**AC servo motor, 750 W, with built-in position sensor**

**Who and why**
- We build indexing and dispensing units for one large electronics manufacturer, who reopens our price every year.
- The motor is our dearest bought part, so we want our own: 30,000 a year, at a works cost of 90 euros or less.

**Output**
- 2.4 Nm rated at 3,000 rpm, 7.2 Nm peak, 4,500 rpm at most
- Rotor inertia at most 1.6 × 10⁻⁴ kg m², for fast indexing
- Even running at creep speed
- Horizontal axes: no holding brake

**Must fit**
- Flange 80 mm square, four holes for M6 on a 90 mm circle, pilot 70 h7 × 3 mm
- Plain shaft end 19 h6 × 40 mm
- Fitters reach the M6 screws from behind with a straight key
- At most 145 mm behind the mounting face; at most 3.2 kg
- Our amplifier: 200 V three-phase, RS-485 feedback. It holds the overload protection.
- Our cable plugs, both on one side: power, 4 poles, four M2.5 screws at 27.5 × 16 mm; sensor, 9 poles, two M2 screws 12.6 mm apart

**Position**
- At least 100,000 counts a turn
- Full control from the first movement after power-up. The machine homes itself, so position need not survive power-off.

**Loads and life**
- 392 N radial at the shaft tip together with 147 N axial
- Bearings: 20,000 h at 3,000 rpm under both

**Environment**
- 0 to 40 °C, no forced air
- IP55 with plugs on, shaft passage excepted; gear oil may splash the shaft
- Sensor contacts survive an 8 kV contact discharge (IEC 61000-4-2)
- Shipped with shaft and sockets covered

---

## What the brief fixes

2.4 Nm × 314 rad/s is 754 W. Seal and bearings take about 0.1 Nm, so the air gap must give 2.5 Nm continuously and 7.3 Nm at peak. The flange, shaft end and plugs are given. What is left is a body about 80 mm square and 145 mm long, cooled by its skin and flange. The M6 screws sit at (±31.8, ±31.8) mm, so all four corners must stay open from end to end.

## Layout: torque in a short body

| Choice | Option | At the brief's limits | Result |
|---|---|---|---|
| Magnets | Ferrite | A third of neodymium's remanence: about 3 × 48 = 144 mm of iron | No length left |
| | Neodymium | 48 mm of iron | Chosen |
| Rotor | Outside the stator | A 4 mm steel ring, 70 in mean diameter and 25 long: 0.17 kg × 0.035² = 2.1 × 10⁻⁴ kg m² | Over the inertia limit |
| | Inside | About 1.4 × 10⁻⁴ | Chosen |
| Winding | Coils spanning several teeth | Crossing ends add an estimated 10 mm at each end: about 150 mm | Too long |
| | One coil on each tooth | Ends about 6 mm high | Chosen |
| Body | Steel frame | 94 cm³ × 7.85 = 0.74 kg; motor 3.0 kg. Four screw holes to drill, each 80 mm deep | Loses on price |
| | Aluminium frame | 0.25 kg; motor 2.5 kg. The extrusion brings the screw holes | Chosen |
| Sensor | Complete encoder | Brings bearings that the motor already has | Loses on price |
| | Disc on the motor shaft | Uses the rear bearing | Chosen |

Along the axis: front bracket 9.5, frame 79.5, rear bracket 10.5 and encoder cover 31 mm.

## Making 2.5 Nm

- **Stator:** twelve teeth, ten poles, bore 45 mm. Gap shear is 2.5 / (π/2 × 0.045² × 0.048) = 16 kPa.
- **Coils:** 64 turns of 0.63 mm wire. Each phase has two parallel paths of two coils. At 5.2 A, wire current density is 2.6 / 0.312 = 8.3 A/mm². Phase resistance is that of one coil, 0.0172 × 7.9 / 0.312 = 0.44 ohm, so copper loss is 3 × 5.2² × 0.44 = 36 W cold and about 51 W at 130 °C.
- **Torque available:** estimated at 2.6 Nm at 5.2 A and 7.3 Nm at 15.6 A. With direct drive and 0.1 Nm of drag, that leaves 2.5 and 7.2 Nm.
- **Sheets:** 4,500 rpm × 5 pole pairs is 375 Hz, so the stator uses 0.5 mm electrical steel. Flux in the rotor is steady, so plain 0.8 mm sheet does there.
- **Rotor:** twenty magnets in two rows, staggered by 3° against cogging. A tab in each sheet runs in a shaft keyway. The second row's sheets are turned over, which gives the stagger with one stamping. At 4,500 rpm a 4.8 g magnet pulls outward with 0.0048 × 0.020 × 471² = 21 N on 269 mm² of glue; glass tape holds it as well. The air gap is 0.5 mm.

## Holding the stator in a thin frame

The stator measures 75.1 mm in a 75 mm bore. Wall thickness is 2.5 mm at the flats and 1.75 mm behind the corner recesses. Mean hoop stress is 0.1/75 × 69,000 = 92 MPa; the thin places carry more; whether they yield, or creep when warm and lose grip, has to be worked out before release and tested. With the frame at 95 °C and the stator at 105 °C, 0.045 mm of grip remains and holds about 90 Nm, against 7.2. A shoulder sets the depth; an M3 set screw in one tooth's back groove sets the angle.

## Shaft load

The front bearing's middle is 54.7 mm behind the shaft tip and 80.3 mm ahead of the rear bearing's.

- **Rear, 6301:** 392 × 54.7 / 80.3 = 267 N radial, with 147 N thrust and 90 N preload. Equivalent load is 0.56 × 267 + 1.75 × 237 = 564 N. With a 9.7 kN rating, life is about 28,000 h.
- **Front, 6204:** 267 + 392 = 659 N. With a 12.8 kN rating, life is about 40,000 h.
- **Shaft:** 392 × 54.7 / 785 mm³ = 27 MPa in bending at the 20 mm journal. Even trebled for the 0.4 mm corner at its shoulder, that is 82 MPa, against roughly 250 MPa for C45 in rotating bending.

A retainer locks the rear bearing, because the encoder's gap depends on it. The front outer ring slides against a wave washer, which takes up the different expansion of housing and shaft.

## Reading position across 0.3 mm

A glass disc with 512 lines, interpolated 256 times, gives 131,072 counts. At 18 mm radius the pitch is 0.22 mm. Light within 1.5° blurs a line by 0.016 mm across the 0.3 mm gap. A shim picked from 0.1 to 0.7 mm sets that gap. Three more tracks give the pole position within 30 electrical degrees at power-up. That leaves at least cos 30° = 87% of the torque for the start; the first edge, at most 12° of shaft angle on, makes it exact. No battery is needed.

## Sealing and cables

O-rings seal both bracket spigots and the encoder socket. Flat gaskets seal the cover and the power socket, and a 19 × 35 × 7 lip seal keeps gear oil out. Tie and cover screws lie outside the seals. The stator's set screw opens into the frame, so threadlocker seals its thread.

Three phase leads and one earth lead loop round the rear bracket's hub, which gives slack for assembly, and leave through a window in the frame. The power contacts take 20 A against 15.6 A peak, and earth makes first. A five-wire harness joins the main board to the encoder socket. A suppressor array clamps the serial pair.

## Materials and processes at 30,000 a year

| Pieces | Material | Process | What it asks of the shape |
|---|---|---|---|
| Frame | Aluminium 6063-T6 | Extruded, sawn, bored, milled | One section; 73 mm void, bored to size |
| Brackets, socket base | Aluminium A380 | Die cast, machined | Draft, cored holes; 0.5 mm stock on the brackets' turned faces |
| Stator sheets | M400-50A | Stamped, bonded | One tooth each, so coils are wound in the open |
| Rotor sheets | Steel DC01 | Stamped | One shape for both rows |
| Shaft | Steel C45 | Turned, hardened at the seal, ground | Shoulders for both bearings |
| Retainer | Steel C45 | Stamped, tapped | Flat, 3 mm |
| Insulators, encoder housing, LED ring, cover | PBT-GF30 | Injection moulded | Draft; one slide for the cover |
| Slot liners | PET film | Die cut, creased | Straight folds |
| Terminal pins | Brass C260 | Headed from wire | Collar carries the wiring board |
| Disc hub | Aluminium 6061-T6 | Turned | Bore and disc seat in one chucking |
| Boards | FR4 | Etched; encoder boards populated | Wiring board has four layers |
| Gaskets | NBR | Die cut | Flat |
| Socket caps | LDPE | Injection moulded | Stretch fit |

Bearings, seals, screws, magnets, wire, code disc, LED, socket inserts and connectors are bought.

## Assembly and service

1. Insulate and wind each tooth; close and weld the ring; solder on the wiring board; varnish.
2. Drop the stator into the frame at 180 °C, with 0.09 mm a side.
3. Bring out the leads, fit the power socket, then the rear bracket with its locked bearing.
4. Draw the rotor in from the front on a mandrel that keeps the magnets off the teeth. Fit the front bracket, tie screws and oil seal.
5. Fit the encoder housing, detector, shim and hub. Centre and bond the disc, then fit the LED ring, main board and cover.
6. Cap the sockets and wrap the shaft.

For service the rotor is pressed out to the front.

## Check against the brief

The model doesn't yet have the finer pole tracks, the 5 V contact's protection or the end sheets' smaller tongue named below.

- **Rated and peak torque:** to be tested. The peak estimate has no margin; if it falls short, the stack must grow, for which the inertia limit leaves about 8 mm and the length limit 14.5 mm.
- **4,500 rpm on 200 V:** to be tested.
- **Inertia:** met, about 1.4 × 10⁻⁴ kg m² against 1.6 × 10⁻⁴. Core 0.66, magnets 0.40, shaft 0.23 and small parts make up the sum.
- **Even running:** to be tested.
- **No brake:** met.
- **Flange and pilot:** met: 80 mm square, four 6.6 mm holes on a 90 mm circle, pilot 70 h7 × 3 mm.
- **Shaft end:** met. The 19 h6 diameter runs from the tip, at 40 mm, back to the front bearing's seat, and the oil seal runs on it. A 20 mm seal here would need a thicker track past the mounting face, which leaves 19 h6 short of 40 mm.
- **Key access:** met; a 10 mm M6 head has about 0.7 mm round it in the recess.
- **Length:** met, 130.5 mm of 145. **Mass:** met, about 2.5 kg of 3.2.
- **Plugs, supply and RS-485:** screw patterns (27.5 × 16 and 12.6 mm), pole counts (4 and 9) and common side met; operation on the amplifier to be tested.
- **Counts:** met, 131,072 against 100,000. **Control from power-up:** missed at peak torque, otherwise to be tested; up to 13% of the torque is missing until the first edge. Question to the buyer before release: will 7.3 × cos 30° − 0.1 = 6.2 Nm do as the peak for those first 12° at most? If not, disc and detector need finer pole tracks, at a higher price. Five tracks in Gray code would tell 32 places in each pole pair, so within 5.6 electrical degrees: 7.3 × cos 5.6° − 0.1 = 7.2 Nm. A detector that reads them, its wiring and the price have to be worked out.
- **Bearing life under both loads:** rolling fatigue met by calculation, 28,000 h against 20,000 at the worse bearing; catalogue ratings to be confirmed. Grease life isn't shown: with the frame at 95 °C it may govern. It has to be worked out from the maker's data, and a grease for hotter running chosen if it falls short.
- **0 to 40 °C without forced air:** to be tested.
- **IP55 and oil at the shaft:** to be tested.
- **8 kV discharge:** to be tested. The array takes short pulses, not a lasting wrong voltage. It clamps only the serial pair; protection for the 5 V contact is still to be designed.
- **Covered for shipping:** met, by two socket caps and paper round the shaft.
- **90 euros:** not costed; parts and labour have to be priced before release. The extruded frame, open-wound teeth, single rotor stamping and shared encoder bearing serve it.

Weak spots: the last tooth enters the ring with 0.02 mm play and no lead-in, which stays open until the end sheets get a smaller tongue; several screws beside walls need a straight driver; each encoder needs its own shim.

design.py (build123d, millimetres) builds the pieces and their assembly, and ends with product, the parts list, where each made piece names the folder of its shop programs. Its other words: bodies: what moves as one, the first standing still; joins: how the copies of a body hold; joints: a tree, each at 0 in the pose drawn; loose: taken away before the rest moves; cables: drawn only; order: each copy with the way it comes from, and how far; show: about six seconds of the product at work; stands: false if it is held, hung or bolted down; mounted: what a wall, door or bench holds; carries: the load of its use; yearly: how many are made in a year; spec: the ratings, loads, sizes and flows of such a product; drives: what moves each axis; tools: tool points with their payload. Part 1 of 2:

FILE: design.py
import math
from functools import cache

from build123d import *


# The motor's own frame: z along the shaft, 0 on the mounting face, the body at -z; +y is the socket side.

# ---- outside
SIZE = 80  # square flange and body
FLAT = 52  # between two corner recesses
RECESS_R = 6  # takes the head of an M6 cap screw
EDGE_R = 1
FLANGE_T = 8.5
FLANGE_R = 6
FRONT_L = 9.5
FRAME_L = 79.5
REAR_L = 10.5
COVER_L = 31
MOUNT_PCD, MOUNT_D = 90, 6.6
PILOT_D, PILOT_H = 70, 3  # pilot 70 h7
SHAFT_D, SHAFT_L = 19, 40  # shaft end 19 h6 x 40
SCREW_FAR, SCREW_NEAR = 35.5, 21.5  # a tie screw on one side of each recess, a cover screw on the other
GATE_X, GATE_W, GATE_L, GATE_DEEP = 6, 16, 2, 0.5  # where the casting's gate is milled off the flange
FRAME_Z = -FRONT_L
REAR_Z = FRAME_Z - FRAME_L
COVER_Z = REAR_Z - REAR_L

# ---- casting, moulding and fits
DRAFT = 1
CORE_DRAFT = 3
CAST_R = 0.8
STOCK = 0.5  # on cast faces that are machined
LEAD = 0.3  # lead-in chamfers
SPIGOT_PLAY = 0.04
SEAT_PLAY = 0.02  # outer rings slide in their bores
JOURNAL_GRIP = 0.01  # k5
CLEAR = {2: 2.4, 2.5: 2.9, 3: 3.4, 4: 4.5}

# ---- brackets and frame
STATOR_D = 75
REAR_BORE = 74  # the step between the two bores stops the stator
RELIEF, RELIEF_L = 0.3, 1.6  # lets the stator sit flat on that step
FRAME_VOID = 73  # as extruded
SPIGOT_L, SPIGOT_WALL = 2.6, 2.4
ORING_CORD, GROOVE_W, GROOVE_DEEP = 1, 1.4, 0.8
FRONT_BEARING = (20, 47, 14, 28.6, 8)  # 6204: bore, outside, width, inner ring, ball
REAR_BEARING = (12, 37, 12, 20, 8)  # 6301: it takes the thrust and the wave washer's preload
BALLS, RACE_DEEP = 8, 1
SEAL_D, SEAL_OD, SEAL_W = SHAFT_D, 35, 7  # runs on the shaft end's own diameter, so 19 h6 holds over all 40
SEAL_Z = -4.6
SEAL_STOP_D = 31
WAVE_OD, WAVE_ID, WAVE_T, WAVE_HIGH = 46.6, 39.2, 0.6, 2.2  # as fitted: 3.3 free, 84 N/mm, so 90 N
WAVE_PRESS = 0.2
WAVE_Z = -5.5
FRONT_BEARING_Z = WAVE_Z - WAVE_HIGH - FRONT_BEARING[2]
FRONT_HUB_D, FRONT_WEB_Z = 54, -1.5
FRONT_HUB_Z = FRONT_BEARING_Z + 1.5  # keeps 2 mm from the coils
FACE_GROOVE = (20.7, 24.5, -2)  # between seal boss and pilot: radii and floor
RIBS, RIB_T, RIB_H = 8, 2.4, 8
REAR_HUB_D, REAR_WEB = 43, 3.2
REAR_BOSS_H, REAR_OPENING = 3.8, 29
REAR_BOSS_D, COVER_CORE_L = 7.4, 5.3
HUB_SUNK = 0.15  # the retainer still grips a ring that is 0.12 under width; its screws take 0.5 Nm
INNER_SCREW_R = 24
RETAINER_AT, HOUSING_AT = 30, 90  # three screws each, from these angles
HOUSING_BOSS_Z = -3
EARTH_R, EARTH_Z = 29.5, -4.6
RETAINER_D, RETAINER_ID, RETAINER_T = 60, 30, 3
NEST_R, NEST_PLAY = 28, 0.15  # three lugs, turned to this radius, centre the retainer and clock it by its notches
LUG_W, LUG_R, LUG_H = 3, 31, 2.2
KEY_Z, KEY_SUNK = -31, 0.3  # an M3 set screw under the label runs in a tooth's back groove and clocks the stator

# ---- stator: 12 segments, 64 turns of 0.63 wire on each, two parallel paths a phase
TEETH = 12
LAMINA = 0.5
STACK = 48
LAYERS = round(STACK / LAMINA)
END_LAYERS, END_STEP = 5, 0.85  # the last sheets at each end are cut back round the slots for the insulator's skirts
STACK_Z = -52  # its middle
SHRINK_GRIP = 0.1  # 0.055 of it goes when the frame is at 95 C; at 180 C the stator drops in with 0.09 a side
BORE_D = 45
TOOTH_W = 6
SHOE_X, YOKE_X = 23.9, 32.6  # the slot's ends, along the tooth
SLOT_GAP, TIP_T, SLOT_R = 1.2, 0.8, 0.5
TONGUE_AT, TONGUE_R, TONGUE_PLAY = 35.9, 0.7, 0.02
WELD_W, WELD_DEEP = 1.6, 0.4  # each seam is welded in a recess, below the face that fits the frame
BACK_W, BACK_DEEP = 3.2, 1.1  # the groove in each tooth's back
PEG_X, PEG_D, PEG_L = 34.8, 1.5, 1.5
SKIRT_L, SKIRT_PLAY = END_LAYERS * LAMINA - 0.1, 0.05
LINER_T, LINER_L = 0.19, STACK - 0.4  # it laps each skirt by 2.2, and by 2 on a stack that is 0.4 long
LINER_LEG = 6  # how far from the tooth's middle the leg at the shoe ends
FLAP_X, FLAP_GAP = 23.4, 0.1  # the flap between two coils: its tip, and how far it lies off the slot's middle
FLAP_W, FLAP_OVER = 8.4, 2.5  # what stands past each end of the stack
SADDLE_H = 1.2
INNER_WALL = (1, 11.4, 5)  # thick, wide, high
OUTER_WALL = (1.0, 16.8, 4.8)
INSULATOR_R = 36
LEAD_NOTCH = 2.8
WIRE_D, WIRE_PITCH = 0.63, 0.704  # bare, and the most over the enamel: IEC 60317 grade 2
WINDING = [(0, 10), (10, 0), (0, 10), (10, 0), (0, 9), (6, 0), (0, 3)]  # first and last place of each layer, counted from the yoke
WIRE_BEND, LEAD_H = 0.8, 5.2
END_LEAD_H, END_LEAD_Y = 1.5, 4.85  # the wire's end follows the coil's corner, clear of the phase leads' joints: where it leans in, and where it crosses to its pin
PIN_D, PIN_X, PIN_Y, PIN_GRIP = 1.2, 34.1, 3.2, 0.01  # the sunk end is knurled
PIN_SUNK, PIN_TOP, COLLAR_D, COLLAR_H = 3, 8.2, 1.8, 0.4
BOARD_SEAT = 6
BOARD_T = 1.6
WIRING_OD, WIRING_ID, WIRING_HOLE = 72, 47, 1.4
WIRING_Z = STACK_Z - STACK / 2 - BOARD_SEAT
WIRING_NOTCH = (75, 8, 31)  # for the leads: angle, width, radius of its floor
PHASE_R, PHASE_AT = 31.2, {"U": 315, "V": 255, "W": 195}
LEAD_D, LOOP_R = 1.5, 32.8  # the power leads, and their loop between retainer and wall

# ---- rotor: 10 poles in two rows
POLES, STAGGER = 10, 3
ROTOR_D, WRAP_T = 44, 0.3
ROTOR_LAMINA = 0.8  # plain sheet will do: the rotor's flux is steady
ROW_LAYERS = round(STACK / 2 / ROTOR_LAMINA)
MAGNET_T, MAGNET_EDGE, MAGNET_W = 3, 1.1, 11.2
MAGNET_X = ROTOR_D / 2 - WRAP_T - MAGNET_T
MAGNET_L = STACK / 2
KEEPER_H, KEEPER_PLAY = 0.5, 0.05  # the ridges between the magnets
CORE_BORE, CORE_GRIP = 24, 0.02  # as turned; the seat is then knurled
KEYWAY_W, KEYWAY_R, TAB_PLAY = 4, 10.6, 0.05  # takes the tab in each sheet's bore: width, radius of its floor
COLLAR_SHAFT_D, REAR_SHOULDER_D = 27, 18
HUB_SEAT_D, SHAFT_END_Z = 10, COVER_Z - 12.5
SHAFT_TAP_L, SHAFT_DRILL_L = 9, 13
ROOT = 0.4  # fills the corners at the bearings' shoulders
REAR_BEARING_Z = REAR_Z - REAR_BEARING[2]
PUTTY_R, PUTTY_D, PUTTY_H = 15.8, 4, 1.5

# ---- encoder, from the rear bracket's back face
FOOT_D, FOOT_H, HOUSING_T, HOUSING_D = 6.2, 4, 2, 63
HOUSING_Z = COVER_Z - FOOT_H - HOUSING_T  # the plate's rear face
HOUSING_ID, HOUSING_COLLAR = 25.5, 2.2
POST_H = 3.5
RING_D, RING_T, RING_H = 60, 1.5, 13.6
RING_SCREW_R, RING_BOSS_D, RING_BOSS_L = 25.2, 6.2, 3
DETECTOR_W, DETECTOR_T = 18, 1
DETECTOR_Y = (-13, -26.4)
DETECTOR_SCREW = (6.4, -23)  # clear of the disc
DETECTOR_PEG, DETECTOR_PEG_D = (6.4, -15.8), 1.5
DETECTOR_Z = HOUSING_Z - POST_H
TRACK_R = 18  # 512 lines, interpolated 256 times: 131,072 counts; beside them the index and three pole tracks
SENSOR_H, READ_GAP = 1, 0.3  # with light within 1.5 degrees a line's shadow is blurred by 0.016, a fourteenth of the pitch
GAP_SHIM = (18, 0.4)  # under the hub: across, thick; picked from 0.1 to 0.7 to set the gap within 0.05
DISC_D, DISC_ID, DISC_T = 42, 14, 1
DISC_Z = DETECTOR_Z - DETECTOR_T - SENSOR_H - READ_GAP  # its chromium face
DISC_FLOAT = 0.15  # room round the pilot for centring the track, to 0.003: 0.6 arc minutes
HUB_D, HUB_FLANGE_D, HUB_FLANGE_T, HUB_END_Z = 19, 24, 1.5, COVER_Z - 15.5
HEADER_Y, HEADER_PINS, HEADER_PITCH, HEADER_HOLE = -23.9, 5, 1.27, 0.65  # two rows
HEADER_H, STRIP_W, STRIP_H, STRIP_PIN = 4.2, 3.1, 4.6, 0.4  # the header, and the socket that takes it
MAIN_Z = HOUSING_Z - RING_H
MAIN_ID = 10
LED_D, LED_H, LED_FLANGE = 4.7, 6.2, (5.4, 0.3)  # TO-18 can with a lens
LED_WASHER_T = 0.1  # insulates the steel can from the board's pads and tracks
LED_PITCH, LED_HOLE, LED_TUBE_D, LED_TUBE_H = 2.54, 0.9, 7, 5.2
PLUG_AT, PLUG_PINS, PLUG_PITCH, PLUG_HOLE = (13, 12), 5, 2, 0.75

# ---- encoder cover
COVER_HALF, COVER_WALL = 39, 2
SCALLOP_R, COVER_EDGE_R = 5, 1.2
GASKET_GAP, GASKET_T, GASKET_BAND = 0.8, 1, 3.2
GASKET_NOTCH_R = 4.2  # the tie screws' washers centre the gasket
EAR_L, EAR_FOOT_D = 6, 6.8
TAB_L = 3.8  # stands behind a tie screw's head
BEVEL_L, BEVEL_H = 3.3, 0.7
PAD_X, PAD_W, PAD_R, PAD_Y = -12.5, 38, 3.5, 42
PAD_Z = -(COVER_L + GASKET_GAP) / 2
ROOF_Y, ROOF_X = 38, 2.5  # the inside rises under the pad
SIGNAL_X, SIGNAL_HOLE, SIGNAL_SCREW, SIGNAL_PITCH = -10, 8.4, 7.8, 2.2
SIGNAL_FLANGE_T, SIGNAL_PILOT_D, SIGNAL_PILOT_L = 2, 1.8, 5.3  # the screws lie outside the seal, so their holes are blind
SIGNAL_RIB_W, SIGNAL_RIB_Y = 4.4, 35.5  # takes those holes
SIGNAL_WELL, SIGNAL_KEY = 7.6, (1.2, 1.1)  # the key stands off the middle of one wall: wide, high
ENCODER_CAP = (31, 24.5, 4.5, 8, 5, 9)  # long, wide, corner, wall height, roof height, ridge
CAP_WALL, CAP_GRIP, COLLAR_WALL, CAP_SEAT_H = 1, 0.2, 1, 3

# ---- power socket, from the frame's face: x across, y to the rear, z outward
POWER_X, POWER_Z = 8, -76.5
BASE_L, BASE_W, BASE_R, BASE_H = 36, 24, 1.5, 4
RIM_W, RIM_H = 1.2, 0.5
PLUG_SCREWS = (27.5, 16)  # M2.5, for the cable's plug
POWER_CAP = (27, 13.5, 3.5, 6, 3.5, 11)
BASE_FLOOR, INSERT_T = 1.8, 1.2
BASE_SCREW = (8.8, 1.5)  # M2.5, 700 N each
BASE_WINDOW = (12.6, 5)
BASE_FOOT_D, BUSH_D, BASE_BAND = 4.6, 4.2, 1.5
BASE_SPIGOT_H, BASE_SPIGOT_PLAY = 1.2, 0.15  # in the frame's window
FRAME_WINDOW = (13, -3.8, 9, 2.5)  # wide, from, to, corner
# The socket's insert, from the base's floor
POWER_Y, POWER_PITCH = 0.8, 3
TOWER_W, TOWER_H, WELL_Z = 6.4, 8.2, 3.8
WELL_W, PHASE_WELL, EARTH_WELL = 2.3, 4, 5.2
POWER_KEY = (3, 2, 1.2)  # a rib on the tower's front: off the middle, wide, high
BLADE, PHASE_TIP, EARTH_TIP = (0.8, 2.8), 6.8, 7.8  # earth makes first and breaks last
CRIMP_D, CRIMP_Z, CRIMP_L = 2, 0.2, 2.6  # the crimps lie 2 deep in cells of their own: 2.7 of creepage to the base

# ---- as shipped
PAPER_T, PAPER_FROM, PAPER_TO = 0.5, 5.5, 46
BAND_CORD, BANDS_AT = 1.4, (13, 19, 25)
LABEL = (34, 50, 0.1)

UP = (Align.CENTER, Align.CENTER, Align.MIN)
DOWN = (Align.CENTER, Align.CENTER, Align.MAX)


def tan(angle):
    return math.tan(math.radians(angle))


def polar(radius, angle):
    return radius * math.cos(math.radians(angle)), radius * math.sin(math.radians(angle))


def three(radius, first):
    return [polar(radius, first + 120 * k) for k in range(3)]


def four(x, y):
    return [(x, y), (-y, x), (-x, -y), (y, -x)]


def scallops(radius):
    return [(SCREW_FAR - radius, SCREW_NEAR - radius, radius), (SCREW_NEAR - radius, SCREW_FAR - radius, radius)]


MOUNT_HOLES = four(*polar(MOUNT_PCD / 2, 45))
TIE_SCREWS = four(SCREW_FAR, SCREW_NEAR)
COVER_SCREWS = four(SCREW_NEAR, SCREW_FAR)
RETAINER_SCREWS = three(INNER_SCREW_R, RETAINER_AT)
HOUSING_SCREWS = three(INNER_SCREW_R, HOUSING_AT)
RING_SCREWS = three(RING_SCREW_R, 0)
DETECTOR_SCREWS = [(side * DETECTOR_SCREW[0], DETECTOR_SCREW[1]) for side in (-1, 1)]
DETECTOR_PEGS = [(side * DETECTOR_PEG[0], DETECTOR_PEG[1]) for side in (-1, 1)]
BASE_SCREWS = [(side * BASE_SCREW[0], BASE_SCREW[1]) for side in (-1, 1)]
RECESS = [(FLAT / 2, FLAT / 2, RECESS_R)]
SCALLOPS = scallops(SCALLOP_R)


def section(*points):
    """Half of a round piece's section, from (radius, z) points; a third number rounds that corner."""
    with BuildSketch(Plane.XZ) as sketch:
        with BuildLine():
            Polyline(*[p[:2] for p in points], close=True)
        make_face()
        for r, z, radius in (p for p in points if len(p) == 3):
            fillet(sketch.vertices().sort_by_distance((r, z, 0))[0], radius)
    return sketch.sketch


def notched(half, corners, inset=0, edge=EDGE_R):
    """A square with the same rounded notches (x, y, radius) in each of its corners."""
    with BuildSketch() as sketch:
        Rectangle(2 * (half - inset), 2 * (half - inset))
        for x, y, radius in corners:
            with GridLocations(2 * x + half, 2 * y + half, 2, 2):
                RectangleRounded(half + 2 * inset, half + 2 * inset, radius + inset, mode=Mode.SUBTRACT)
        ring = sketch.wires()[0].order_edges()
        sharp = [a @ 1 for a, b in zip(ring, [*ring[1:], ring[0]]) if (a % 1).get_angle(b % 0) > 5]
        fillet([v for v in sketch.vertices() if any((Vector(v) - p).length < 1e-4 for p in sharp)], edge)
    return sketch.sketch


def spigot_groove(bore, z, way):
    """What the lathe takes off a bracket round its spigot, which runs from z along way."""
    r, end = (bore - SPIGOT_PLAY) / 2, z + way * SPIGOT_L
    root, land = bore / 2 - GROOVE_DEEP, z + way * GROOVE_W
    return section((SIZE, z), (root, z), (root, land), (r, land), (r, end - way * LEAD), (r - LEAD, end), (r - 4, end), (r - 4, end + way), (SIZE, end + way))


# ---------------------------------------------------------------- housing


@cache
def front_casting():
    hub_end, spigot_end = FRONT_HUB_Z - STOCK, FRAME_Z - SPIGOT_L - STOCK
    wall_r, hub_r, seat_r = STATOR_D / 2 - SPIGOT_WALL, FRONT_HUB_D / 2, FRONT_BEARING[1] / 2 - STOCK
    inner, outer, floor = FACE_GROOVE
    top, lean = PILOT_H + STOCK, tan(CORE_DRAFT)
    with BuildPart() as casting:
        with BuildSketch(Plane.XY.offset(-STOCK)) as square:
            RectangleRounded(SIZE, SIZE, FLANGE_R)
        extrude(amount=-FRONT_L, taper=DRAFT)
        extrude(square.sketch, amount=2 * STOCK, taper=40)
        with BuildSketch(Plane.XY.offset(-FLANGE_T)):
            with GridLocations(FLAT + SIZE / 2, FLAT + SIZE / 2, 2, 2):
                RectangleRounded(SIZE / 2, SIZE / 2, RECESS_R)
        extrude(amount=-FRONT_L, mode=Mode.SUBTRACT)
        revolve(section((0, top), (PILOT_D / 2 + STOCK, top), (PILOT_D / 2 + STOCK + 0.2, 0), (STATOR_D / 2 + STOCK + 0.2, FRAME_Z), (STATOR_D / 2 + STOCK, spigot_end), (hub_r + 2, spigot_end), (hub_r + 2, hub_end), (0, hub_end)), Axis.Z)
        # the hollow round the hub, the cored bearing and seal seats, the groove in the face
        revolve(section((hub_r + 0.7, FRONT_WEB_Z, CAST_R), (wall_r + (spigot_end - FRONT_WEB_Z) * lean, FRONT_WEB_Z, CAST_R), (wall_r, spigot_end), (wall_r, hub_end), (hub_r, hub_end)), Axis.Z, mode=Mode.SUBTRACT)
        revolve(section((0, top), (SEAL_OD / 2 - STOCK, top), (SEAL_OD / 2 - STOCK - 0.3, SEAL_Z + STOCK, CAST_R), (SEAL_STOP_D / 2 - STOCK, SEAL_Z + STOCK), (SEAL_STOP_D / 2 - STOCK + 0.1, WAVE_Z - STOCK), (seat_r - 0.4, WAVE_Z - STOCK, CAST_R), (seat_r + 0.2, hub_end), (0, hub_end)), Axis.Z, mode=Mode.SUBTRACT)
        revolve(section((inner, top), (outer, top), (outer - 0.4, floor, CAST_R), (inner + 0.4, floor, CAST_R)), Axis.Z, mode=Mode.SUBTRACT)
        with BuildSketch(Plane.XY.offset(FRONT_WEB_Z)):  # ribs
            with PolarLocations((hub_r + wall_r) / 2 - 0.3, RIBS, 180 / RIBS):
                Rectangle(wall_r - hub_r + 1.6, RIB_T + 2 * RIB_H * lean)
        extrude(amount=-RIB_H, taper=CORE_DRAFT)
        with Locations(*[(x, y, STOCK) for x, y in MOUNT_HOLES]):  # cored small, drilled later
            Cone(MOUNT_D / 2 - 0.4, MOUNT_D / 2 - 0.9, FLANGE_T + STOCK, align=DOWN, mode=Mode.SUBTRACT)
        with Locations(*[(x, y, FRAME_Z - STOCK) for x, y in TIE_SCREWS]):
            Cone(1.5, 1.25, FRONT_L - 2.5, align=UP, mode=Mode.SUBTRACT)
        with Locations(*[(x, y, FRAME_Z - STOCK) for x, y in COVER_SCREWS]):  # cored against porosity
            Cone(2.2, 1.8, FRONT_L - 2.5, align=UP, mode=Mode.SUBTRACT)
    return casting.part


def make_front_bracket():
    seat_r, pilot_r = (FRONT_BEARING[1] + SEAT_PLAY) / 2, PILOT_D / 2 - 0.01
    with BuildPart() as bracket:
        add(front_casting())
        revolve(spigot_groove(STATOR_D, FRAME_Z, -1), Axis.Z, mode=Mode.SUBTRACT)
        revolve(section((SIZE, 0), (pilot_r, 0), (pilot_r, PILOT_H - LEAD), (pilot_r - LEAD, PILOT_H), (SEAL_OD / 2 + LEAD, PILOT_H), (SEAL_OD / 2, PILOT_H - 0.8),
                        (SEAL_OD / 2, SEAL_Z), (SEAL_STOP_D / 2, SEAL_Z), (SEAL_STOP_D / 2, WAVE_Z), (seat_r, WAVE_Z), (seat_r, FRONT_HUB_Z + 0.5), (seat_r + 0.5, FRONT_HUB_Z),
                        (FRONT_HUB_D, FRONT_HUB_Z), (FRONT_HUB_D, FRONT_HUB_Z - 1), (0, FRONT_HUB_Z - 1), (0, PILOT_H + 1), (SIZE, PILOT_H + 1)), Axis.Z, mode=Mode.SUBTRACT)
        with Locations(*MOUNT_HOLES):
            Hole(MOUNT_D / 2)
        with Locations(*TIE_SCREWS):
            Hole(4 / 2)  # M4
        with BuildSketch():
            with Locations((GATE_X, SIZE / 2 - GATE_DEEP + 3)):
                SlotOverall(GATE_W + 2.5, 6)
        extrude(amount=-GATE_L, mode=Mode.SUBTRACT)
    return bracket.part


def frame_profile():
    with BuildSketch() as profile:
        add(notched(SIZE / 2, RECESS))
        Circle(FRAME_VOID / 2, mode=Mode.SUBTRACT)
        with Locations(*TIE_SCREWS):
            Circle(CLEAR[4] / 2, mode=Mode.SUBTRACT)
    return profile.sketch


def make_frame():
    front, rear, step = STATOR_D / 2, REAR_BORE / 2, STACK_Z - STACK / 2 - FRAME_Z
    wide, first, last, corner = FRAME_WINDOW
    with BuildPart() as frame:
        extrude(frame_profile(), amount=-FRAME_L)
        revolve(section((0, 0), (front + LEAD, 0), (front, -LEAD), (front, step + RELIEF_L), (front + RELIEF, step + RELIEF_L / 2), (front + RELIEF, step),
                        (rear, step), (rear, LEAD - FRAME_L), (rear + LEAD, -FRAME_L), (0, -FRAME_L)), Axis.Z, mode=Mode.SUBTRACT)
        face = Plane((POWER_X, SIZE / 2, POWER_Z - FRAME_Z), (1, 0, 0), (0, 1, 0))
        with BuildSketch(face):
            with Locations((0, (first + last) / 2)):
                RectangleRounded(wide, last - first, corner)
            with Locations(*BASE_SCREWS):
                Circle(2.5 / 2)  # M2.5
        extrude(amount=-SIZE / 4, mode=Mode.SUBTRACT)
        with Locations(Plane.XZ * Pos(0, KEY_Z - FRAME_Z, SIZE / 2)):
            Hole(3 / 2, SIZE / 8)  # M3
    return frame.part


@cache
def rear_casting():
    spigot_end, floor, back = SPIGOT_L + STOCK, REAR_WEB - REAR_L, -REAR_L - STOCK
    wall_r, hub_r, seat_r = REAR_BORE / 2 - SPIGOT_WALL, REAR_HUB_D / 2, REAR_BEARING[1] / 2 - STOCK
    boss_end, seat, lean = -REAR_L - REAR_BOSS_H - STOCK, STOCK - REAR_BEARING[2], tan(CORE_DRAFT)
    with BuildPart() as casting:
        extrude(Plane.XY.offset(STOCK) * notched(SIZE / 2, RECESS), amount=back - STOCK, taper=DRAFT)
        revolve(section((hub_r + 3, spigot_end), (REAR_BORE / 2 + STOCK, spigot_end), (REAR_BORE / 2 + STOCK + 0.2, 0), (hub_r + 3, 0)), Axis.Z)
        revolve(section((0, back), (hub_r - STOCK + 0.2, back), (hub_r - STOCK, boss_end), (0, boss_end)), Axis.Z)
        revolve(section((hub_r, STOCK), (hub_r + (STOCK - floor) * lean, floor, CAST_R), (wall_r - (spigot_end - floor) * lean, floor, CAST_R), (wall_r, spigot_end), (hub_r, spigot_end)), Axis.Z, mode=Mode.SUBTRACT)
        for places, top in ((RETAINER_SCREWS, STOCK), (HOUSING_SCREWS, HOUSING_BOSS_Z), ([(EARTH_R, 0)], EARTH_Z)):
            with Locations(*[(x, y, floor) for x, y in places]):
                Cone(REAR_BOSS_D / 2 + (top - floor) * lean, REAR_BOSS_D / 2, top - floor, align=UP)
        with BuildSketch(Plane.XY.offset(LUG_H)):  # the retainer's lugs
            with PolarLocations((INNER_SCREW_R + LUG_R) / 2, 3, RETAINER_AT):
                SlotOverall(LUG_R - INNER_SCREW_R, LUG_W)
        extrude(amount=floor - LUG_H, taper=-CORE_DRAFT)
        with BuildSketch(Plane.XY.offset(floor)):  # ties the earth boss to the wall
            with Locations(((EARTH_R + wall_r) / 2, 0)):
                Rectangle(wall_r - EARTH_R + 1, REAR_BOSS_D - 1)
        extrude(amount=EARTH_Z - floor, taper=CORE_DRAFT)
        revolve(section((0, STOCK), (seat_r + 0.1, STOCK), (seat_r - 0.3, seat, CAST_R), (REAR_OPENING / 2 - STOCK, seat), (REAR_OPENING / 2 - STOCK - 0.2, boss_end), (0, boss_end)), Axis.Z, mode=Mode.SUBTRACT)
        with Locations(*[(x, y, STOCK) for x, y in TIE_SCREWS]):  # cored small, drilled later
            Cone(1.5, 1.9, STOCK - back, align=DOWN, mode=Mode.SUBTRACT)
        with Locations(*[(x, y, STOCK) for x, y in COVER_SCREWS]):  # cored ahead of the threads
            Cone(1.9, 2.2, COVER_CORE_L, align=DOWN, mode=Mode.SUBTRACT)
    return casting.part


def make_rear_bracket():
    seat_r, boss_end, hub_r = (REAR_BEARING[1] + SEAT_PLAY) / 2, -REAR_L - REAR_BOSS_H, REAR_HUB_D / 2 - 2 * STOCK
    with BuildPart() as bracket:
        add(rear_casting())
        revolve(spigot_groove(REAR_BORE, 0, 1), Axis.Z, mode=Mode.SUBTRACT)
        revolve(section((0, SPIGOT_L), (NEST_R, SPIGOT_L), (NEST_R, -HUB_SUNK), (seat_r + 0.5, -HUB_SUNK), (seat_r, -HUB_SUNK - 0.5), (seat_r, ROOT - REAR_BEARING[2]), (seat_r - ROOT, -REAR_BEARING[2]),
                        (REAR_OPENING / 2, -REAR_BEARING[2]), (REAR_OPENING / 2, boss_end + LEAD), (REAR_OPENING / 2 + LEAD, boss_end), (hub_r, boss_end), (hub_r, -REAR_L), (SIZE, -REAR_L), (SIZE, boss_end - 1), (0, boss_end - 1)), Axis.Z, mode=Mode.SUBTRACT)
        with Locations(*TIE_SCREWS):
            Hole(CLEAR[4] / 2)
        with Locations(*RETAINER_SCREWS):
            Hole(CLEAR[3] / 2)
        with Locations(*COVER_SCREWS, *HOUSING_SCREWS, (EARTH_R, 0)):
            Hole(3 / 2)  # M3
    return bracket.part


def retainer_outline():
    with BuildSketch() as outline:
        Circle(RETAINER_D / 2)
        with PolarLocations(NEST_R - NEST_PLAY + LUG_W, 3, RETAINER_AT):
            RectangleRounded(2 * LUG_W, LUG_W + 2 * (LUG_H * tan(CORE_DRAFT) + NEST_PLAY), 0.5, mode=Mode.SUBTRACT)
    return outline.sketch


def make_retainer():
    with BuildPart() as retainer:
        extrude(retainer_outline(), amount=RETAINER_T)
        Hole(RETAINER_ID / 2)
        with Locations(*RETAINER_SCREWS):
            Hole(3 / 2)  # M3
    return retainer.part


# ---------------------------------------------------------------- stator


def segment_outline(step=0):
    """One tooth along +x with its share of the yoke: a tongue on one side, a groove on the other. step widens the slots all round."""
    half, outer, bore = 180 / TEETH, (STATOR_D + SHRINK_GRIP) / 2, BORE_D / 2
    tip, weld = half - math.degrees(SLOT_GAP / 2 / bore), math.degrees(WELD_W / 2 / outer)
    shoe, flank, yoke = SHOE_X - step, TOOTH_W / 2 - step, YOKE_X + step
    side = [polar(bore, tip), polar(bore + TIP_T, tip), (shoe, TOOTH_W / 2 + 1.2 + step), (shoe, flank), (yoke, flank), (yoke, yoke * tan(half)),
            polar(outer - WELD_DEEP, half), polar(outer - WELD_DEEP, half - weld / 2), polar(outer, half - weld)]
    with BuildSketch() as outline:
        with BuildLine():
            for way in (1, -1):
                Polyline(*[(x, way * y) for x, y in side])
            ThreePointArc(polar(outer, half - weld), (outer, 0), polar(outer, weld - half))
            ThreePointArc(polar(bore, tip), (bore, 0), polar(bore, -tip))
        make_face()
        fillet([v for v in outline.vertices() if abs(abs(v.Y) - flank) < 1e-4], SLOT_R + step)
        with Locations(polar(TONGUE_AT, half)):
            Circle(TONGUE_R)
        with Locations(polar(TONGUE_AT, -half)):
            Circle(TONGUE_R + TONGUE_PLAY, mode=Mode.SUBTRACT)
        with Locations((outer, 0)):
            RectangleRounded(2 * BACK_DEEP, BACK_W, 0.3, mode=Mode.SUBTRACT)
    return outline.sketch


def lamination(step):
    with BuildPart() as sheet:
        extrude(segment_outline(step), amount=LAMINA)
        with Locations((PEG_X, 0)):
            Hole(PEG_D / 2 + 0.05)
    return sheet.part


def make_stator_lamination():
    return lamination(0)


def make_end_lamination():
    return lamination(END_STEP)


def liner_corners(inset=0):
    """The liner's back, or its face: along the shoe, the tooth and the yoke, then over the coil along the slot's middle."""
    half, shoe, flank, yoke = 180 / TEETH, SHOE_X + inset, TOOTH_W / 2 + inset, YOKE_X - inset
    flap = lambda x: (x, x * tan(half) - (FLAP_GAP + inset) / math.cos(math.radians(half)))
    return [(shoe, LINER_LEG), (shoe, flank), (yoke, flank), flap(yoke), flap(FLAP_X + inset * math.sin(math.radians(half)))]


def make_slot_liner():
    """Film on one flank of the tooth; turned over, it fits the other. The flap is held open for winding, and then shuts the coil off from its neighbour."""
    with BuildPart() as liner:
        with BuildSketch():
            with BuildLine():
                for inset in (0, LINER_T):
                    FilletPolyline(*liner_corners(inset), radius=SLOT_R - inset)
                for end in (0, -1):
                    Line(liner_corners()[end], liner_corners(LINER_T)[end])
            make_face()
        extrude(amount=LINER_L / 2, both=True)
        with BuildSketch():
            with Locations(Location(liner_corners()[-1], 180 / TEETH)):
                Rectangle(FLAP_W, LINER_T, align=(Align.MIN, Align.MAX))
        extrude(amount=STACK / 2 + FLAP_OVER, both=True)
    return liner.part


def make_insulator():
    """Stands on z = 0, the end of the stack. A skirt goes down into each slot, flush with the core and under the liner."""
    inner, outer, half = SHOE_X + LINER_T, YOKE_X - LINER_T, TOOTH_W / 2 + LINER_T
    with BuildPart() as insulator:
        with BuildSketch(Plane.YZ.offset(inner - 0.3)):  # the saddle that the wire runs over
            SlotOverall(2 * half, 2 * SADDLE_H)
        extrude(amount=outer - inner + 0.6)
        split(bisect_by=Plane.XY)
        with BuildSketch():
            with Locations((inner - INNER_WALL[0] / 2, 0)):
                Rectangle(INNER_WALL[0], INNER_WALL[1])
        extrude(amount=INNER_WALL[2], taper=DRAFT / 2)
        with BuildSketch():  # the wall at the yoke, with a post for each pin
            with Locations((outer + OUTER_WALL[0] / 2, 0)):
                Rectangle(OUTER_WALL[0], OUTER_WALL[1])
            with Locations(((outer + PIN_X + 1.5) / 2, 0)):
                RectangleRounded(PIN_X + 1.5 - outer, 2 * PIN_Y + 3.2, 0.8)
            Rectangle(2 * INSULATOR_R, LEAD_NOTCH, mode=Mode.SUBTRACT)
        extrude(amount=OUTER_WALL[2], taper=DRAFT / 2)
        with BuildSketch():  # the foot on the yoke
            with Locations((outer + 0.1, 0)):
                Rectangle(10, OUTER_WALL[1] - 0.4, align=(Align.MIN, Align.CENTER))
            Circle(INSULATOR_R, mode=Mode.INTERSECT)
        extrude(amount=SADDLE_H)
        with BuildSketch():  # the skirts
            skirt = END_STEP - SKIRT_PLAY
            with Locations(((SHOE_X + YOKE_X) / 2, TOOTH_W / 2 + 10)):
                RectangleRounded(YOKE_X - SHOE_X + 2 * skirt, 20 + 2 * skirt, SLOT_R + skirt)
                RectangleRounded(YOKE_X - SHOE_X, 20, SLOT_R, mode=Mode.SUBTRACT)
            for x, wall in ((SHOE_X, INNER_WALL), (YOKE_X, OUTER_WALL)):
                with Locations((x, wall[1] / 2 + 10)):
                    Rectangle(YOKE_X - SHOE_X, 20, mode=Mode.SUBTRACT)
            mirror(about=Plane.XZ)
        extrude(amount=-SKIRT_L)
        with Locations((PEG_X, 0)):
            Cone(PEG_D / 2 - 0.1, PEG_D / 2, PEG_L, align=DOWN)
        with Locations((PIN_X, PIN_Y, OUTER_WALL[2]), (PIN_X, -PIN_Y, OUTER_WALL[2])):
            Hole((PIN_D - PIN_GRIP) / 2, PIN_SUNK)
    return insulator.part


def winding_path():
    """The wire's corners, each with its bend radius, from the first pin to the second. The pins stand at +z.
    Each layer lies in the grooves of the one below, and crosses over it at the far end."""
    places = [(place, layer) for layer, (first, last) in enumerate(WINDING) for place in (range(first, last + 1) if last > first else range(first, last - 1, -1))]
    x = lambda place, layer: YOKE_X - LINER_T - (place + 0.5 + layer % 2 / 2) * WIRE_PITCH
    r = lambda layer: SADDLE_H + (0.5 + layer * math.sqrt(3) / 2) * WIRE_PITCH
    y = lambda layer: TOOTH_W / 2 + LINER_T - SADDLE_H + r(layer)
    far = lambda layer: -STACK / 2 - SADDLE_H - (layer + 0.5) * WIRE_PITCH
    end, lead_x = STACK / 2, PIN_X - (PIN_D + WIRE_D) / 2
    path = [((lead_x, PIN_Y + 0.8, end + LEAD_H), 0), ((lead_x, -0.3, end + LEAD_H), WIRE_BEND), ((lead_x, -0.3, end + r(0)), WIRE_BEND), ((x(0, 0), 1.2, end + r(0)), WIRE_BEND)]
    for (place, layer), (following, over) in zip(places, places[1:]):
        at = x(place, layer)
        path += [((at, -y(layer), end + r(layer)), r(layer))] * (len(path) > 4)
        path += [((at, y(layer), end + r(layer)), r(layer)), ((at, y(layer), far(layer if following == place else over)), r(layer)), ((x(following, over), -y(over), far(over)), r(over))]
    at, top = x(*places[-1]), places[-1][1]
    path += [((at, -y(top), end + END_LEAD_H), r(top)), ((at, -END_LEAD_Y, end + LEAD_H), WIRE_BEND), ((lead_x, -END_LEAD_Y, end + LEAD_H), WIRE_BEND), ((lead_x, 0.8 - PIN_Y, end + LEAD_H), 0)]
    return [(Vector(point), radius) for point, radius in path]


def make_coil():
    path = winding_path()
    at = path[0][0]
    with BuildPart() as coil:
        with BuildLine() as wire:
            for (before, _), (corner, radius), (after, _) in zip(path, path[1:], path[2:]):
                into, out = (corner - before).normalized(), (after - corner).normalized()
                leg = radius * tan(into.get_angle(out) / 2)
                Line(at, corner - into * leg)
                at = corner + out * leg
                TangentArc(corner - into * leg, at, tangent=into)
            Line(at, path[-1][0])
        with BuildSketch(Plane(path[0][0], z_dir=path[1][0] - path[0][0])):
            Circle(WIRE_D / 2)
        sweep(path=wire.wire())
    return coil.part


def pin_profile():
    """From the insulator's seat; the collar carries the wiring board."""
    r, foot, board = PIN_D / 2, OUTER_WALL[2] - PIN_SUNK, BOARD_SEAT
    return [(0, foot), (r - 0.15, foot), (r, foot + 0.25), (r, board - COLLAR_H), (COLLAR_D / 2, board - COLLAR_H), (COLLAR_D / 2, board), (r, board), (r, PIN_TOP - 0.25), (r - 0.15, PIN_TOP), (0, PIN_TOP)]


def make_terminal_pin():
    with BuildPart() as pin:
        revolve(section(*pin_profile()), Axis.Z)
    return pin.part


def on_board(x, y):
    """The boards lie with their tops to the rear, turned over about x."""
    return x, -y


def pin_place(tooth, side):
    return polar(math.hypot(PIN_X, PIN_Y), tooth * 360 / TEETH + side * math.degrees(math.atan2(PIN_Y, PIN_X)))


def wiring_outline():
    angle, wide, floor = WIRING_NOTCH
    with BuildSketch() as outline:
        Circle(WIRING_OD / 2)
        Circle(WIRING_ID / 2, mode=Mode.SUBTRACT)
        with PolarLocations(floor + wide, 1, -angle):
            RectangleRounded(2 * wide, wide, 2, mode=Mode.SUBTRACT)
    return outline.sketch


def make_wiring_board():
    with BuildPart() as board:
        extrude(wiring_outline(), amount=BOARD_T)
        with Locations(*[on_board(*pin_place(k, side)) for k in range(TEETH) for side in (-1, 1)], *[on_board(*polar(PHASE_R, a)) for a in PHASE_AT.values()]):
            Hole(WIRING_HOLE / 2)
    return board.part


# ---------------------------------------------------------------- rotor


def shaft_profile():
    """From the tip to the rear end."""
    tip, core = SHAFT_D / 2, (CORE_BORE + CORE_GRIP) / 2
    front, rear = (FRONT_BEARING[0] + JOURNAL_GRIP) / 2, (REAR_BEARING[0] + JOURNAL_GRIP) / 2
    collar, shoulder, seat = COLLAR_SHAFT_D / 2, REAR_SHOULDER_D / 2, HUB_SEAT_D / 2 - 0.01
    core_from, core_to, journal_end = STACK_Z + STACK / 2, STACK_Z - STACK / 2 - 1.5, REAR_BEARING_Z + LEAD
    return [(tip - 0.5, SHAFT_L), (tip, SHAFT_L - 0.5), (tip, WAVE_Z), (front, WAVE_Z - 1), (front, FRONT_BEARING_Z + ROOT), (front + ROOT, FRONT_BEARING_Z),
            (collar - LEAD, FRONT_BEARING_Z), (collar, FRONT_BEARING_Z - LEAD), (collar, core_from), (core, core_from), (core, core_to + 1), (core - LEAD, core_to),
            (shoulder + ROOT, core_to), (shoulder, core_to - ROOT), (shoulder, REAR_Z + LEAD), (shoulder - LEAD, REAR_Z),
            (rear + ROOT, REAR_Z), (rear, REAR_Z - ROOT), (rear, journal_end + 0.5), (rear - LEAD, journal_end), (seat, journal_end), (seat, SHAFT_END_Z + 0.5), (seat - 0.5, SHAFT_END_Z)]


def make_shaft():
    with BuildPart() as shaft:
        revolve(section((0, SHAFT_L - 2), (1.15, SHAFT_L), *shaft_profile(), (2, SHAFT_END_Z), (2, SHAFT_END_Z + SHAFT_TAP_L), (1.65, SHAFT_END_Z + SHAFT_TAP_L),
                        (1.65, SHAFT_END_Z + SHAFT_DRILL_L), (0, SHAFT_END_Z + SHAFT_DRILL_L + 0.6)), Axis.Z)  # a centre hole in the tip, M4 in the rear end
        with BuildSketch(Plane.YZ.offset(KEYWAY_R)):
            with Locations((0, STACK_Z - KEYWAY_W)):
                SlotCenterToCenter(STACK + 2 * KEYWAY_W, KEYWAY_W, rotation=90)
        extrude(amount=KEYWAY_W, mode=Mode.SUBTRACT)
    return shaft.part


def rotor_outline():
    """Ten flats, with a ridge between each two magnets."""
    half = MAGNET_W / 2 + KEEPER_PLAY
    pole = [(MAGNET_X + KEEPER_H, -half), (MAGNET_X, -half), (MAGNET_X, half), (MAGNET_X + KEEPER_H, half)]
    return [polar(math.hypot(x, y), math.degrees(math.atan2(y, x)) + k * 360 / POLES) for k in range(POLES) for x, y in pole]


def rotor_bore():
    """The tab stands half the stagger off a pole, so the second row, turned over, is staggered by the keyway."""
    with BuildSketch() as bore:
        Circle(CORE_BORE / 2)
        with PolarLocations(KEYWAY_R + 0.2 + KEYWAY_W / 2, 1, STAGGER / 2):
            RectangleRounded(KEYWAY_W, KEYWAY_W - 2 * TAB_PLAY, 0.4, mode=Mode.SUBTRACT)
    return bore.sketch


def make_rotor_lamination():
    with BuildPart() as sheet:
        with BuildSketch():
            Polygon(*rotor_outline(), align=None)
            add(rotor_bore(), mode=Mode.SUBTRACT)
        extrude(amount=ROTOR_LAMINA)
    return sheet.part


def make_magnet():
    with BuildPart() as magnet:
        with BuildSketch():
            with BuildLine():
                Polyline((MAGNET_EDGE, MAGNET_W / 2), (0, MAGNET_W / 2), (0, -MAGNET_W / 2), (MAGNET_EDGE, -MAGNET_W / 2))
                ThreePointArc((MAGNET_EDGE, -MAGNET_W / 2), (MAGNET_T, 0), (MAGNET_EDGE, MAGNET_W / 2))
            make_face()
        extrude(amount=MAGNET_L)
    return magnet.part


def tube(outer, inner, length):
    with BuildPart() as part:
        Cylinder(outer / 2, length, align=UP)
        Hole(inner / 2)
    return part.part


def make_magnet_wrap():
    return tube(ROTOR_D, ROTOR_D - 2 * WRAP_T, STACK)


def make_balance_weight():
    with BuildPart() as putty:
        Cylinder(PUTTY_D / 2, PUTTY_H, align=UP)
        fillet(putty.edges().sort_by(Axis.Z)[-1], PUTTY_H - 0.3)
    return putty.part


# ---------------------------------------------------------------- encoder


def make_encoder_housing():
    """z = 0 is the plate's rear face."""
    collar_r, lip_r = REAR_OPENING / 2 - 0.05, RING_D / 2 + 0.1
    with BuildPart() as housing:
        revolve(section((HOUSING_ID / 2, 0), (lip_r, 0), (lip_r + 0.1, -1.2), (HOUSING_D / 2 - 0.1, -1.2), (HOUSING_D / 2, 0), (HOUSING_D / 2 - 0.04, HOUSING_T), (collar_r, HOUSING_T),
                        (collar_r, HOUSING_T + HOUSING_COLLAR - LEAD), (collar_r - LEAD, HOUSING_T + HOUSING_COLLAR), (HOUSING_ID / 2 + 0.1, HOUSING_T + HOUSING_COLLAR)), Axis.Z)
        for places, d, z, high in ((HOUSING_SCREWS, FOOT_D, HOUSING_T, FOOT_H), (RING_SCREWS, RING_BOSS_D, HOUSING_T, RING_BOSS_L), (RING_SCREWS, RING_BOSS_D, 0, -POST_H), (DETECTOR_SCREWS, 4.6, 0, -POST_H),
                                   (DETECTOR_PEGS, 3, 0, -POST_H)):
            with BuildSketch(Plane.XY.offset(z)):
                with Locations(*places):
                    Circle(d / 2)
            extrude(amount=high, taper=DRAFT)
        with Locations(*[(x, y, -POST_H) for x, y in DETECTOR_PEGS]):
            Cone(DETECTOR_PEG_D / 2 - 0.05, DETECTOR_PEG_D / 2, DETECTOR_T, align=DOWN)
        for places, d in ((HOUSING_SCREWS, CLEAR[3]), (RING_SCREWS, 2.4), (DETECTOR_SCREWS, 1.8)):
            with Locations(*places):
                Hole(d / 2)
    return housing.part


def make_led_ring():
    """z = 0 is the face under the main board. The bridge holds the LED over the track."""
    r, lean = RING_D / 2, RING_H * tan(DRAFT / 2) + 0.02
    with BuildPart() as ring:
        revolve(section((r - RING_T, 0), (r, 0), (r - lean, RING_H), (r - RING_T + lean, RING_H)), Axis.Z)
        with BuildSketch():
            with PolarLocations(RING_SCREW_R, 3):
                Circle(RING_BOSS_D / 2)
                Rectangle(r - RING_T / 2 - RING_SCREW_R, 3.6, align=(Align.MIN, Align.CENTER))
        extrude(amount=RING_H - POST_H, taper=DRAFT / 2 + 0.1)
        with BuildSketch():
            with Locations((0, -TRACK_R + LED_TUBE_D / 2 + 0.7)):
                RectangleRounded(13, 16, 3, align=(Align.CENTER, Align.MAX))
            Circle(r - RING_T / 2, mode=Mode.INTERSECT)
            with Locations((0, HEADER_Y)):
                RectangleRounded(HEADER_PINS * HEADER_PITCH + 1.2, STRIP_W + 0.8, 0.5, mode=Mode.SUBTRACT)
        extrude(amount=2)
        with Locations((0, -TRACK_R)):
            Cone(LED_TUBE_D / 2, LED_TUBE_D / 2 - 0.1, LED_TUBE_H, align=UP)
            Cone(LED_FLANGE[0] / 2 + 0.2, LED_FLANGE[0] / 2 + 0.15, LED_WASHER_T + LED_FLANGE[1] + 0.1, align=UP, mode=Mode.SUBTRACT)
            Hole(LED_D / 2 + 0.05)
        with Locations(*RING_SCREWS):
            Cone(1.7, 1.55, RING_H - POST_H, align=UP, mode=Mode.SUBTRACT)
    return ring.part


def hub_profile():
    """z = 0 is the disc's seat; the sleeve clamps the shim and the rear bearing's inner ring."""
    sleeve, floor, end, pilot = REAR_BEARING_Z - GAP_SHIM[1] - DISC_Z, SHAFT_END_Z - DISC_Z - 0.5, HUB_END_Z - DISC_Z, DISC_ID / 2 - DISC_FLOAT
    return [(HUB_SEAT_D / 2 + LEAD, sleeve), (HUB_D / 2 - LEAD, sleeve), (HUB_D / 2, sleeve - LEAD), (HUB_D / 2, HUB_FLANGE_T), (HUB_FLANGE_D / 2, HUB_FLANGE_T), (HUB_FLANGE_D / 2, 0), (pilot, 0),
            (pilot, end + LEAD), (pilot - LEAD, end), (CLEAR[4] / 2, end), (CLEAR[4] / 2, floor), (HUB_SEAT_D / 2, floor), (HUB_SEAT_D / 2, sleeve - LEAD)]


def make_disc_hub():
    with BuildPart() as hub:
        revolve(section(*hub_profile()), Axis.Z)
    return hub.part


def make_code_disc():
    return tube(DISC_D, DISC_ID, DISC_T)


def row(count, pitch, x=0, y=0):
    return [(x + (k - (count - 1) / 2) * pitch, y) for k in range(count)]


def header_pins(y=0):
    return [p for side in (-1, 1) for p in row(HEADER_PINS, HEADER_PITCH, 0, y + side * HEADER_PITCH / 2)]


def detector_outline():
    with BuildSketch() as outline:
        with Locations(on_board(0, sum(DETECTOR_Y) / 2)):
            RectangleRounded(DETECTOR_W, DETECTOR_Y[0] - DETECTOR_Y[1], 1.5)
    return outline.sketch


def make_detector_board():
    with BuildPart() as board:
        extrude(detector_outline(), amount=DETECTOR_T)
        with Locations(*[on_board(*p) for p in DETECTOR_SCREWS]):
            Hole(CLEAR[2] / 2)
        with Locations(*[on_board(*p) for p in DETECTOR_PEGS]):
            Hole(DETECTOR_PEG_D / 2 + 0.05)
        with Locations(*header_pins(-HEADER_Y)):
            Hole(HEADER_HOLE / 2)
    return board.part


def make_main_board():
    with BuildPart() as board:
        add(tube(RING_D, MAIN_ID, BOARD_T))
        for places, d in (([on_board(*p) for p in RING_SCREWS], 3.2), (header_pins(-HEADER_Y), HEADER_HOLE),
                          (row(2, LED_PITCH, *on_board(0, -TRACK_R)), LED_HOLE), (row(PLUG_PINS, PLUG_PITCH, *on_board(*PLUG_AT)), PLUG_HOLE)):
            with Locations(*places):
                Hole(d / 2)
    return board.part

def cap_seat(cap, inset=0):
    """The outline of the collar that a shipping cap grips."""
    with BuildSketch() as sketch:
        RectangleRounded(cap[0] - 2 * (CAP_WALL + inset), cap[1] - 2 * (CAP_WALL + inset), cap[2] - CAP_WALL - inset)
    return sketch.sketch


PAD_PLANE = Plane((PAD_X, PAD_Y, PAD_Z), (1, 0, 0), (0, 1, 0))


def cover_room():
    """The hollow of the cover, as its core forms it."""
    inset = COVER_WALL - (EAR_L - GASKET_GAP) * tan(DRAFT)
    edge = SCREW_NEAR - SCALLOP_R - inset
    with BuildPart() as room:
        with BuildSketch(Plane.XY.offset(-GASKET_GAP)):
            add(notched(COVER_HALF, RECESS + SCALLOPS, inset, EDGE_R))
            with Locations(((ROOF_X - edge) / 2, ROOF_Y - 1.5)):
                RectangleRounded(ROOF_X + edge, 3, 0.8)
        extrude(amount=GASKET_GAP + COVER_WALL - COVER_L, taper=DRAFT)
        fillet(room.faces().sort_by(Axis.Z)[0].edges(), 0.3)
        with BuildSketch(Plane.XY.offset(PAD_Z + SIGNAL_SCREW + SIGNAL_RIB_W / 2)):
            with Locations((SIGNAL_X, SIGNAL_RIB_Y)):
                RectangleRounded(SIGNAL_RIB_W, 6, 0.8, align=(Align.CENTER, Align.MIN))
        extrude(amount=-COVER_L, taper=-DRAFT, mode=Mode.SUBTRACT)
    return room.part


def make_encoder_cover():
    """z = 0 is the rear bracket's back face. The mould parts behind the ears."""
    parting, edge = Plane.XY.offset(-EAR_L), SCREW_NEAR - SCALLOP_R
    outline = notched(COVER_HALF, RECESS + SCALLOPS, 0, COVER_EDGE_R)
    with BuildPart() as pad:
        with BuildSketch(PAD_PLANE):
            RectangleRounded(PAD_W, COVER_L - GASKET_GAP, PAD_R)
        extrude(amount=ROOF_Y - PAD_Y - 0.5)
        with BuildSketch(parting, mode=Mode.PRIVATE) as below:  # it overhangs a tie screw
            with Locations((-edge, SIZE / 2)):
                Rectangle(SIZE / 2, 10, align=Align.MAX)
        for way in (1, -1):
            extrude(below.sketch, amount=way * COVER_L, taper=-DRAFT, mode=Mode.SUBTRACT)
    with BuildPart() as cover:
        extrude(parting * outline, amount=EAR_L - COVER_L, taper=DRAFT)
        chamfer(cover.faces().sort_by(Axis.Z)[0].edges(), 0.5)
        with BuildSketch(Plane.YZ):
            Polygon((COVER_HALF, -COVER_L), (COVER_HALF, 2 * BEVEL_L - COVER_L), (COVER_HALF - 2 * BEVEL_H, -COVER_L), align=None)
        extrude(amount=edge, both=True, mode=Mode.SUBTRACT)
        with BuildSketch(parting):  # the skirt, with an ear for each screw
            with PolarLocations(0, 4):
                with Locations((SCREW_NEAR, SCREW_FAR)):
                    Polygon((-8, -8), (8, -8), (8, COVER_HALF - SCREW_FAR), (-8, COVER_HALF - SCREW_FAR), align=None)
            add(notched(COVER_HALF, RECESS, 0, 2), mode=Mode.INTERSECT)
            add(outline)
        extrude(amount=EAR_L - GASKET_GAP, taper=DRAFT)
        with Locations(*COVER_SCREWS):
            Cylinder(EAR_FOOT_D / 2, GASKET_GAP, align=DOWN)
        with BuildSketch(parting):
            with PolarLocations(0, 2):
                with Locations((SCREW_FAR, SCREW_NEAR)):
                    Polygon((-6, -7), (COVER_HALF - SCREW_FAR, -7), (COVER_HALF - SCREW_FAR, 8), (-6, 8), align=None)
            add(notched(COVER_HALF, RECESS, 0, COVER_EDGE_R), mode=Mode.INTERSECT)
        extrude(amount=-TAB_L, taper=DRAFT)
        add(pad.part)
        extrude(PAD_PLANE * (cap_seat(ENCODER_CAP) - cap_seat(ENCODER_CAP, COLLAR_WALL + 0.1)), amount=CAP_SEAT_H)
        add(cover_room(), mode=Mode.SUBTRACT)
        with Locations(*COVER_SCREWS):
            Cylinder(CLEAR[3] / 2, EAR_L, align=DOWN, mode=Mode.SUBTRACT)
        with Locations(PAD_PLANE.location * Pos(SIGNAL_X - PAD_X, 0)):
            Hole(SIGNAL_HOLE / 2, PAD_Y - SIGNAL_RIB_Y + 1)
            with Locations((0, SIGNAL_SCREW), (0, -SIGNAL_SCREW)):
                Hole(SIGNAL_PILOT_D / 2, SIGNAL_PILOT_L)
    return cover.part


def cover_gasket_outline():
    with BuildSketch() as outline:
        add(notched(COVER_HALF + 0.4, RECESS + scallops(GASKET_NOTCH_R)))
        add(notched(COVER_HALF + 0.5, RECESS + SCALLOPS, 0.1 + GASKET_BAND, EDGE_R / 2), mode=Mode.SUBTRACT)
    return outline.sketch


def make_cover_gasket():
    with BuildPart() as gasket:
        extrude(cover_gasket_outline(), amount=GASKET_T)
    return gasket.part


# ---------------------------------------------------------------- sockets and caps


def round_the_window(margin):
    """The outline that encloses the frame's window and the base's two screws."""
    wide, first, last, corner = FRAME_WINDOW
    with BuildSketch() as outline:
        with Locations((0, (first + last) / 2)):
            RectangleRounded(wide + 2 * margin, last - first + 2 * margin, corner + margin)
        with Locations((0, BASE_SCREW[1])):
            SlotCenterToCenter(2 * BASE_SCREW[0], BASE_FOOT_D + 2 * margin)
    return outline.sketch


def make_socket_base():
    """z = 0 is the frame's face, bare here, which earths the base. The gasket lies in a pocket; a spigot in the frame's window takes the cable's pull."""
    wide, first, last, corner = FRAME_WINDOW
    with BuildPart() as base:
        with BuildSketch():
            RectangleRounded(BASE_L, BASE_W, BASE_R)
        extrude(amount=BASE_H + RIM_H, taper=CORE_DRAFT)
        extrude(round_the_window(BASE_BAND + 0.4), amount=GASKET_GAP, mode=Mode.SUBTRACT)
        with BuildSketch(Plane.XY.offset(BASE_H + RIM_H)):
            RectangleRounded(BASE_L - 2 * RIM_W, BASE_W - 2 * RIM_W, BASE_R)
        extrude(amount=-RIM_H, taper=20, mode=Mode.SUBTRACT)
        extrude(Plane.XY.offset(BASE_H) * cap_seat(POWER_CAP), amount=CAP_SEAT_H, taper=DRAFT)
        extrude(Plane.XY.offset(BASE_H + CAP_SEAT_H) * cap_seat(POWER_CAP, COLLAR_WALL + 0.05), amount=BASE_FLOOR - BASE_H - CAP_SEAT_H, taper=2 * DRAFT, mode=Mode.SUBTRACT)
        with Locations(*BASE_SCREWS):
            Cone(BASE_FOOT_D / 2 - 0.05, BASE_FOOT_D / 2, GASKET_GAP, align=UP)
            Hole(CLEAR[2.5] / 2)
        with BuildSketch(Plane.XY.offset(GASKET_GAP)):
            with Locations((0, (first + last) / 2)):
                RectangleRounded(wide - 2 * BASE_SPIGOT_PLAY, last - first - 2 * BASE_SPIGOT_PLAY, corner)
            with Locations((0, POWER_Y - BASE_WINDOW[1] / 2)):
                Rectangle(wide, last - first - 4, align=(Align.CENTER, Align.MIN), mode=Mode.SUBTRACT)
        extrude(amount=-GASKET_GAP - BASE_SPIGOT_H, taper=DRAFT)
        with BuildSketch(Plane.XY.offset(BASE_FLOOR)):
            with Locations((0, POWER_Y)):
                RectangleRounded(*BASE_WINDOW, 1)
        extrude(amount=-BASE_FLOOR, mode=Mode.SUBTRACT)
        with GridLocations(*PLUG_SCREWS, 2, 2):
            Hole(2.5 / 2)
    return base.part


def socket_gasket_outline():
    """A narrow band, which takes 170 N of the two screws' 1,400."""
    with BuildSketch() as outline:
        add(round_the_window(BASE_BAND + 0.2))
        add(round_the_window(0.2), mode=Mode.SUBTRACT)
    return outline.sketch


def make_socket_gasket():
    with BuildPart() as gasket:
        extrude(socket_gasket_outline(), amount=GASKET_T)
    return gasket.part


def hood(cap, wall=0):
    """A shipping cap's outside, or with its wall the inside: upright sides under a hipped roof."""
    long, wide, corner, high, roof, ridge = cap
    lean = high * tan(CORE_DRAFT) if not wall else high * tan(DRAFT)
    mouth = [(0, wall - LEAD), (2 * LEAD, wall)] if wall else [(0, 0)]
    rows = [*[(z, long - 2 * inset, wide - 2 * inset, corner - inset) for z, inset in mouth], (high - wall / 2, long - 2 * (wall + lean), wide - 2 * (wall + lean), corner - wall - lean), (high + roof - wall * 1.15, ridge + 0.6, 1.2, 0.4)]
    with BuildPart() as solid:
        for z, length, width, radius in rows:
            with BuildSketch(Plane.XY.offset(z)):
                RectangleRounded(length, width, radius)
        loft(ruled=True)
    return solid.part


def shipping_cap(cap, lip):
    with BuildPart() as part:
        add(hood(cap))
        with BuildSketch():
            RectangleRounded(cap[0] + 2 * lip, cap[1] + 2 * lip, cap[2] + lip)
        extrude(amount=CAP_WALL)
        add(hood(cap, CAP_WALL + CAP_GRIP), mode=Mode.SUBTRACT)
    return part.part


def make_power_cap():
    return shipping_cap(POWER_CAP, 0.2)


def make_encoder_cap():
    return shipping_cap(ENCODER_CAP, 1.2)


POWER_CONTACTS = row(4, POWER_PITCH, 0, POWER_Y)  # W, V, U, earth
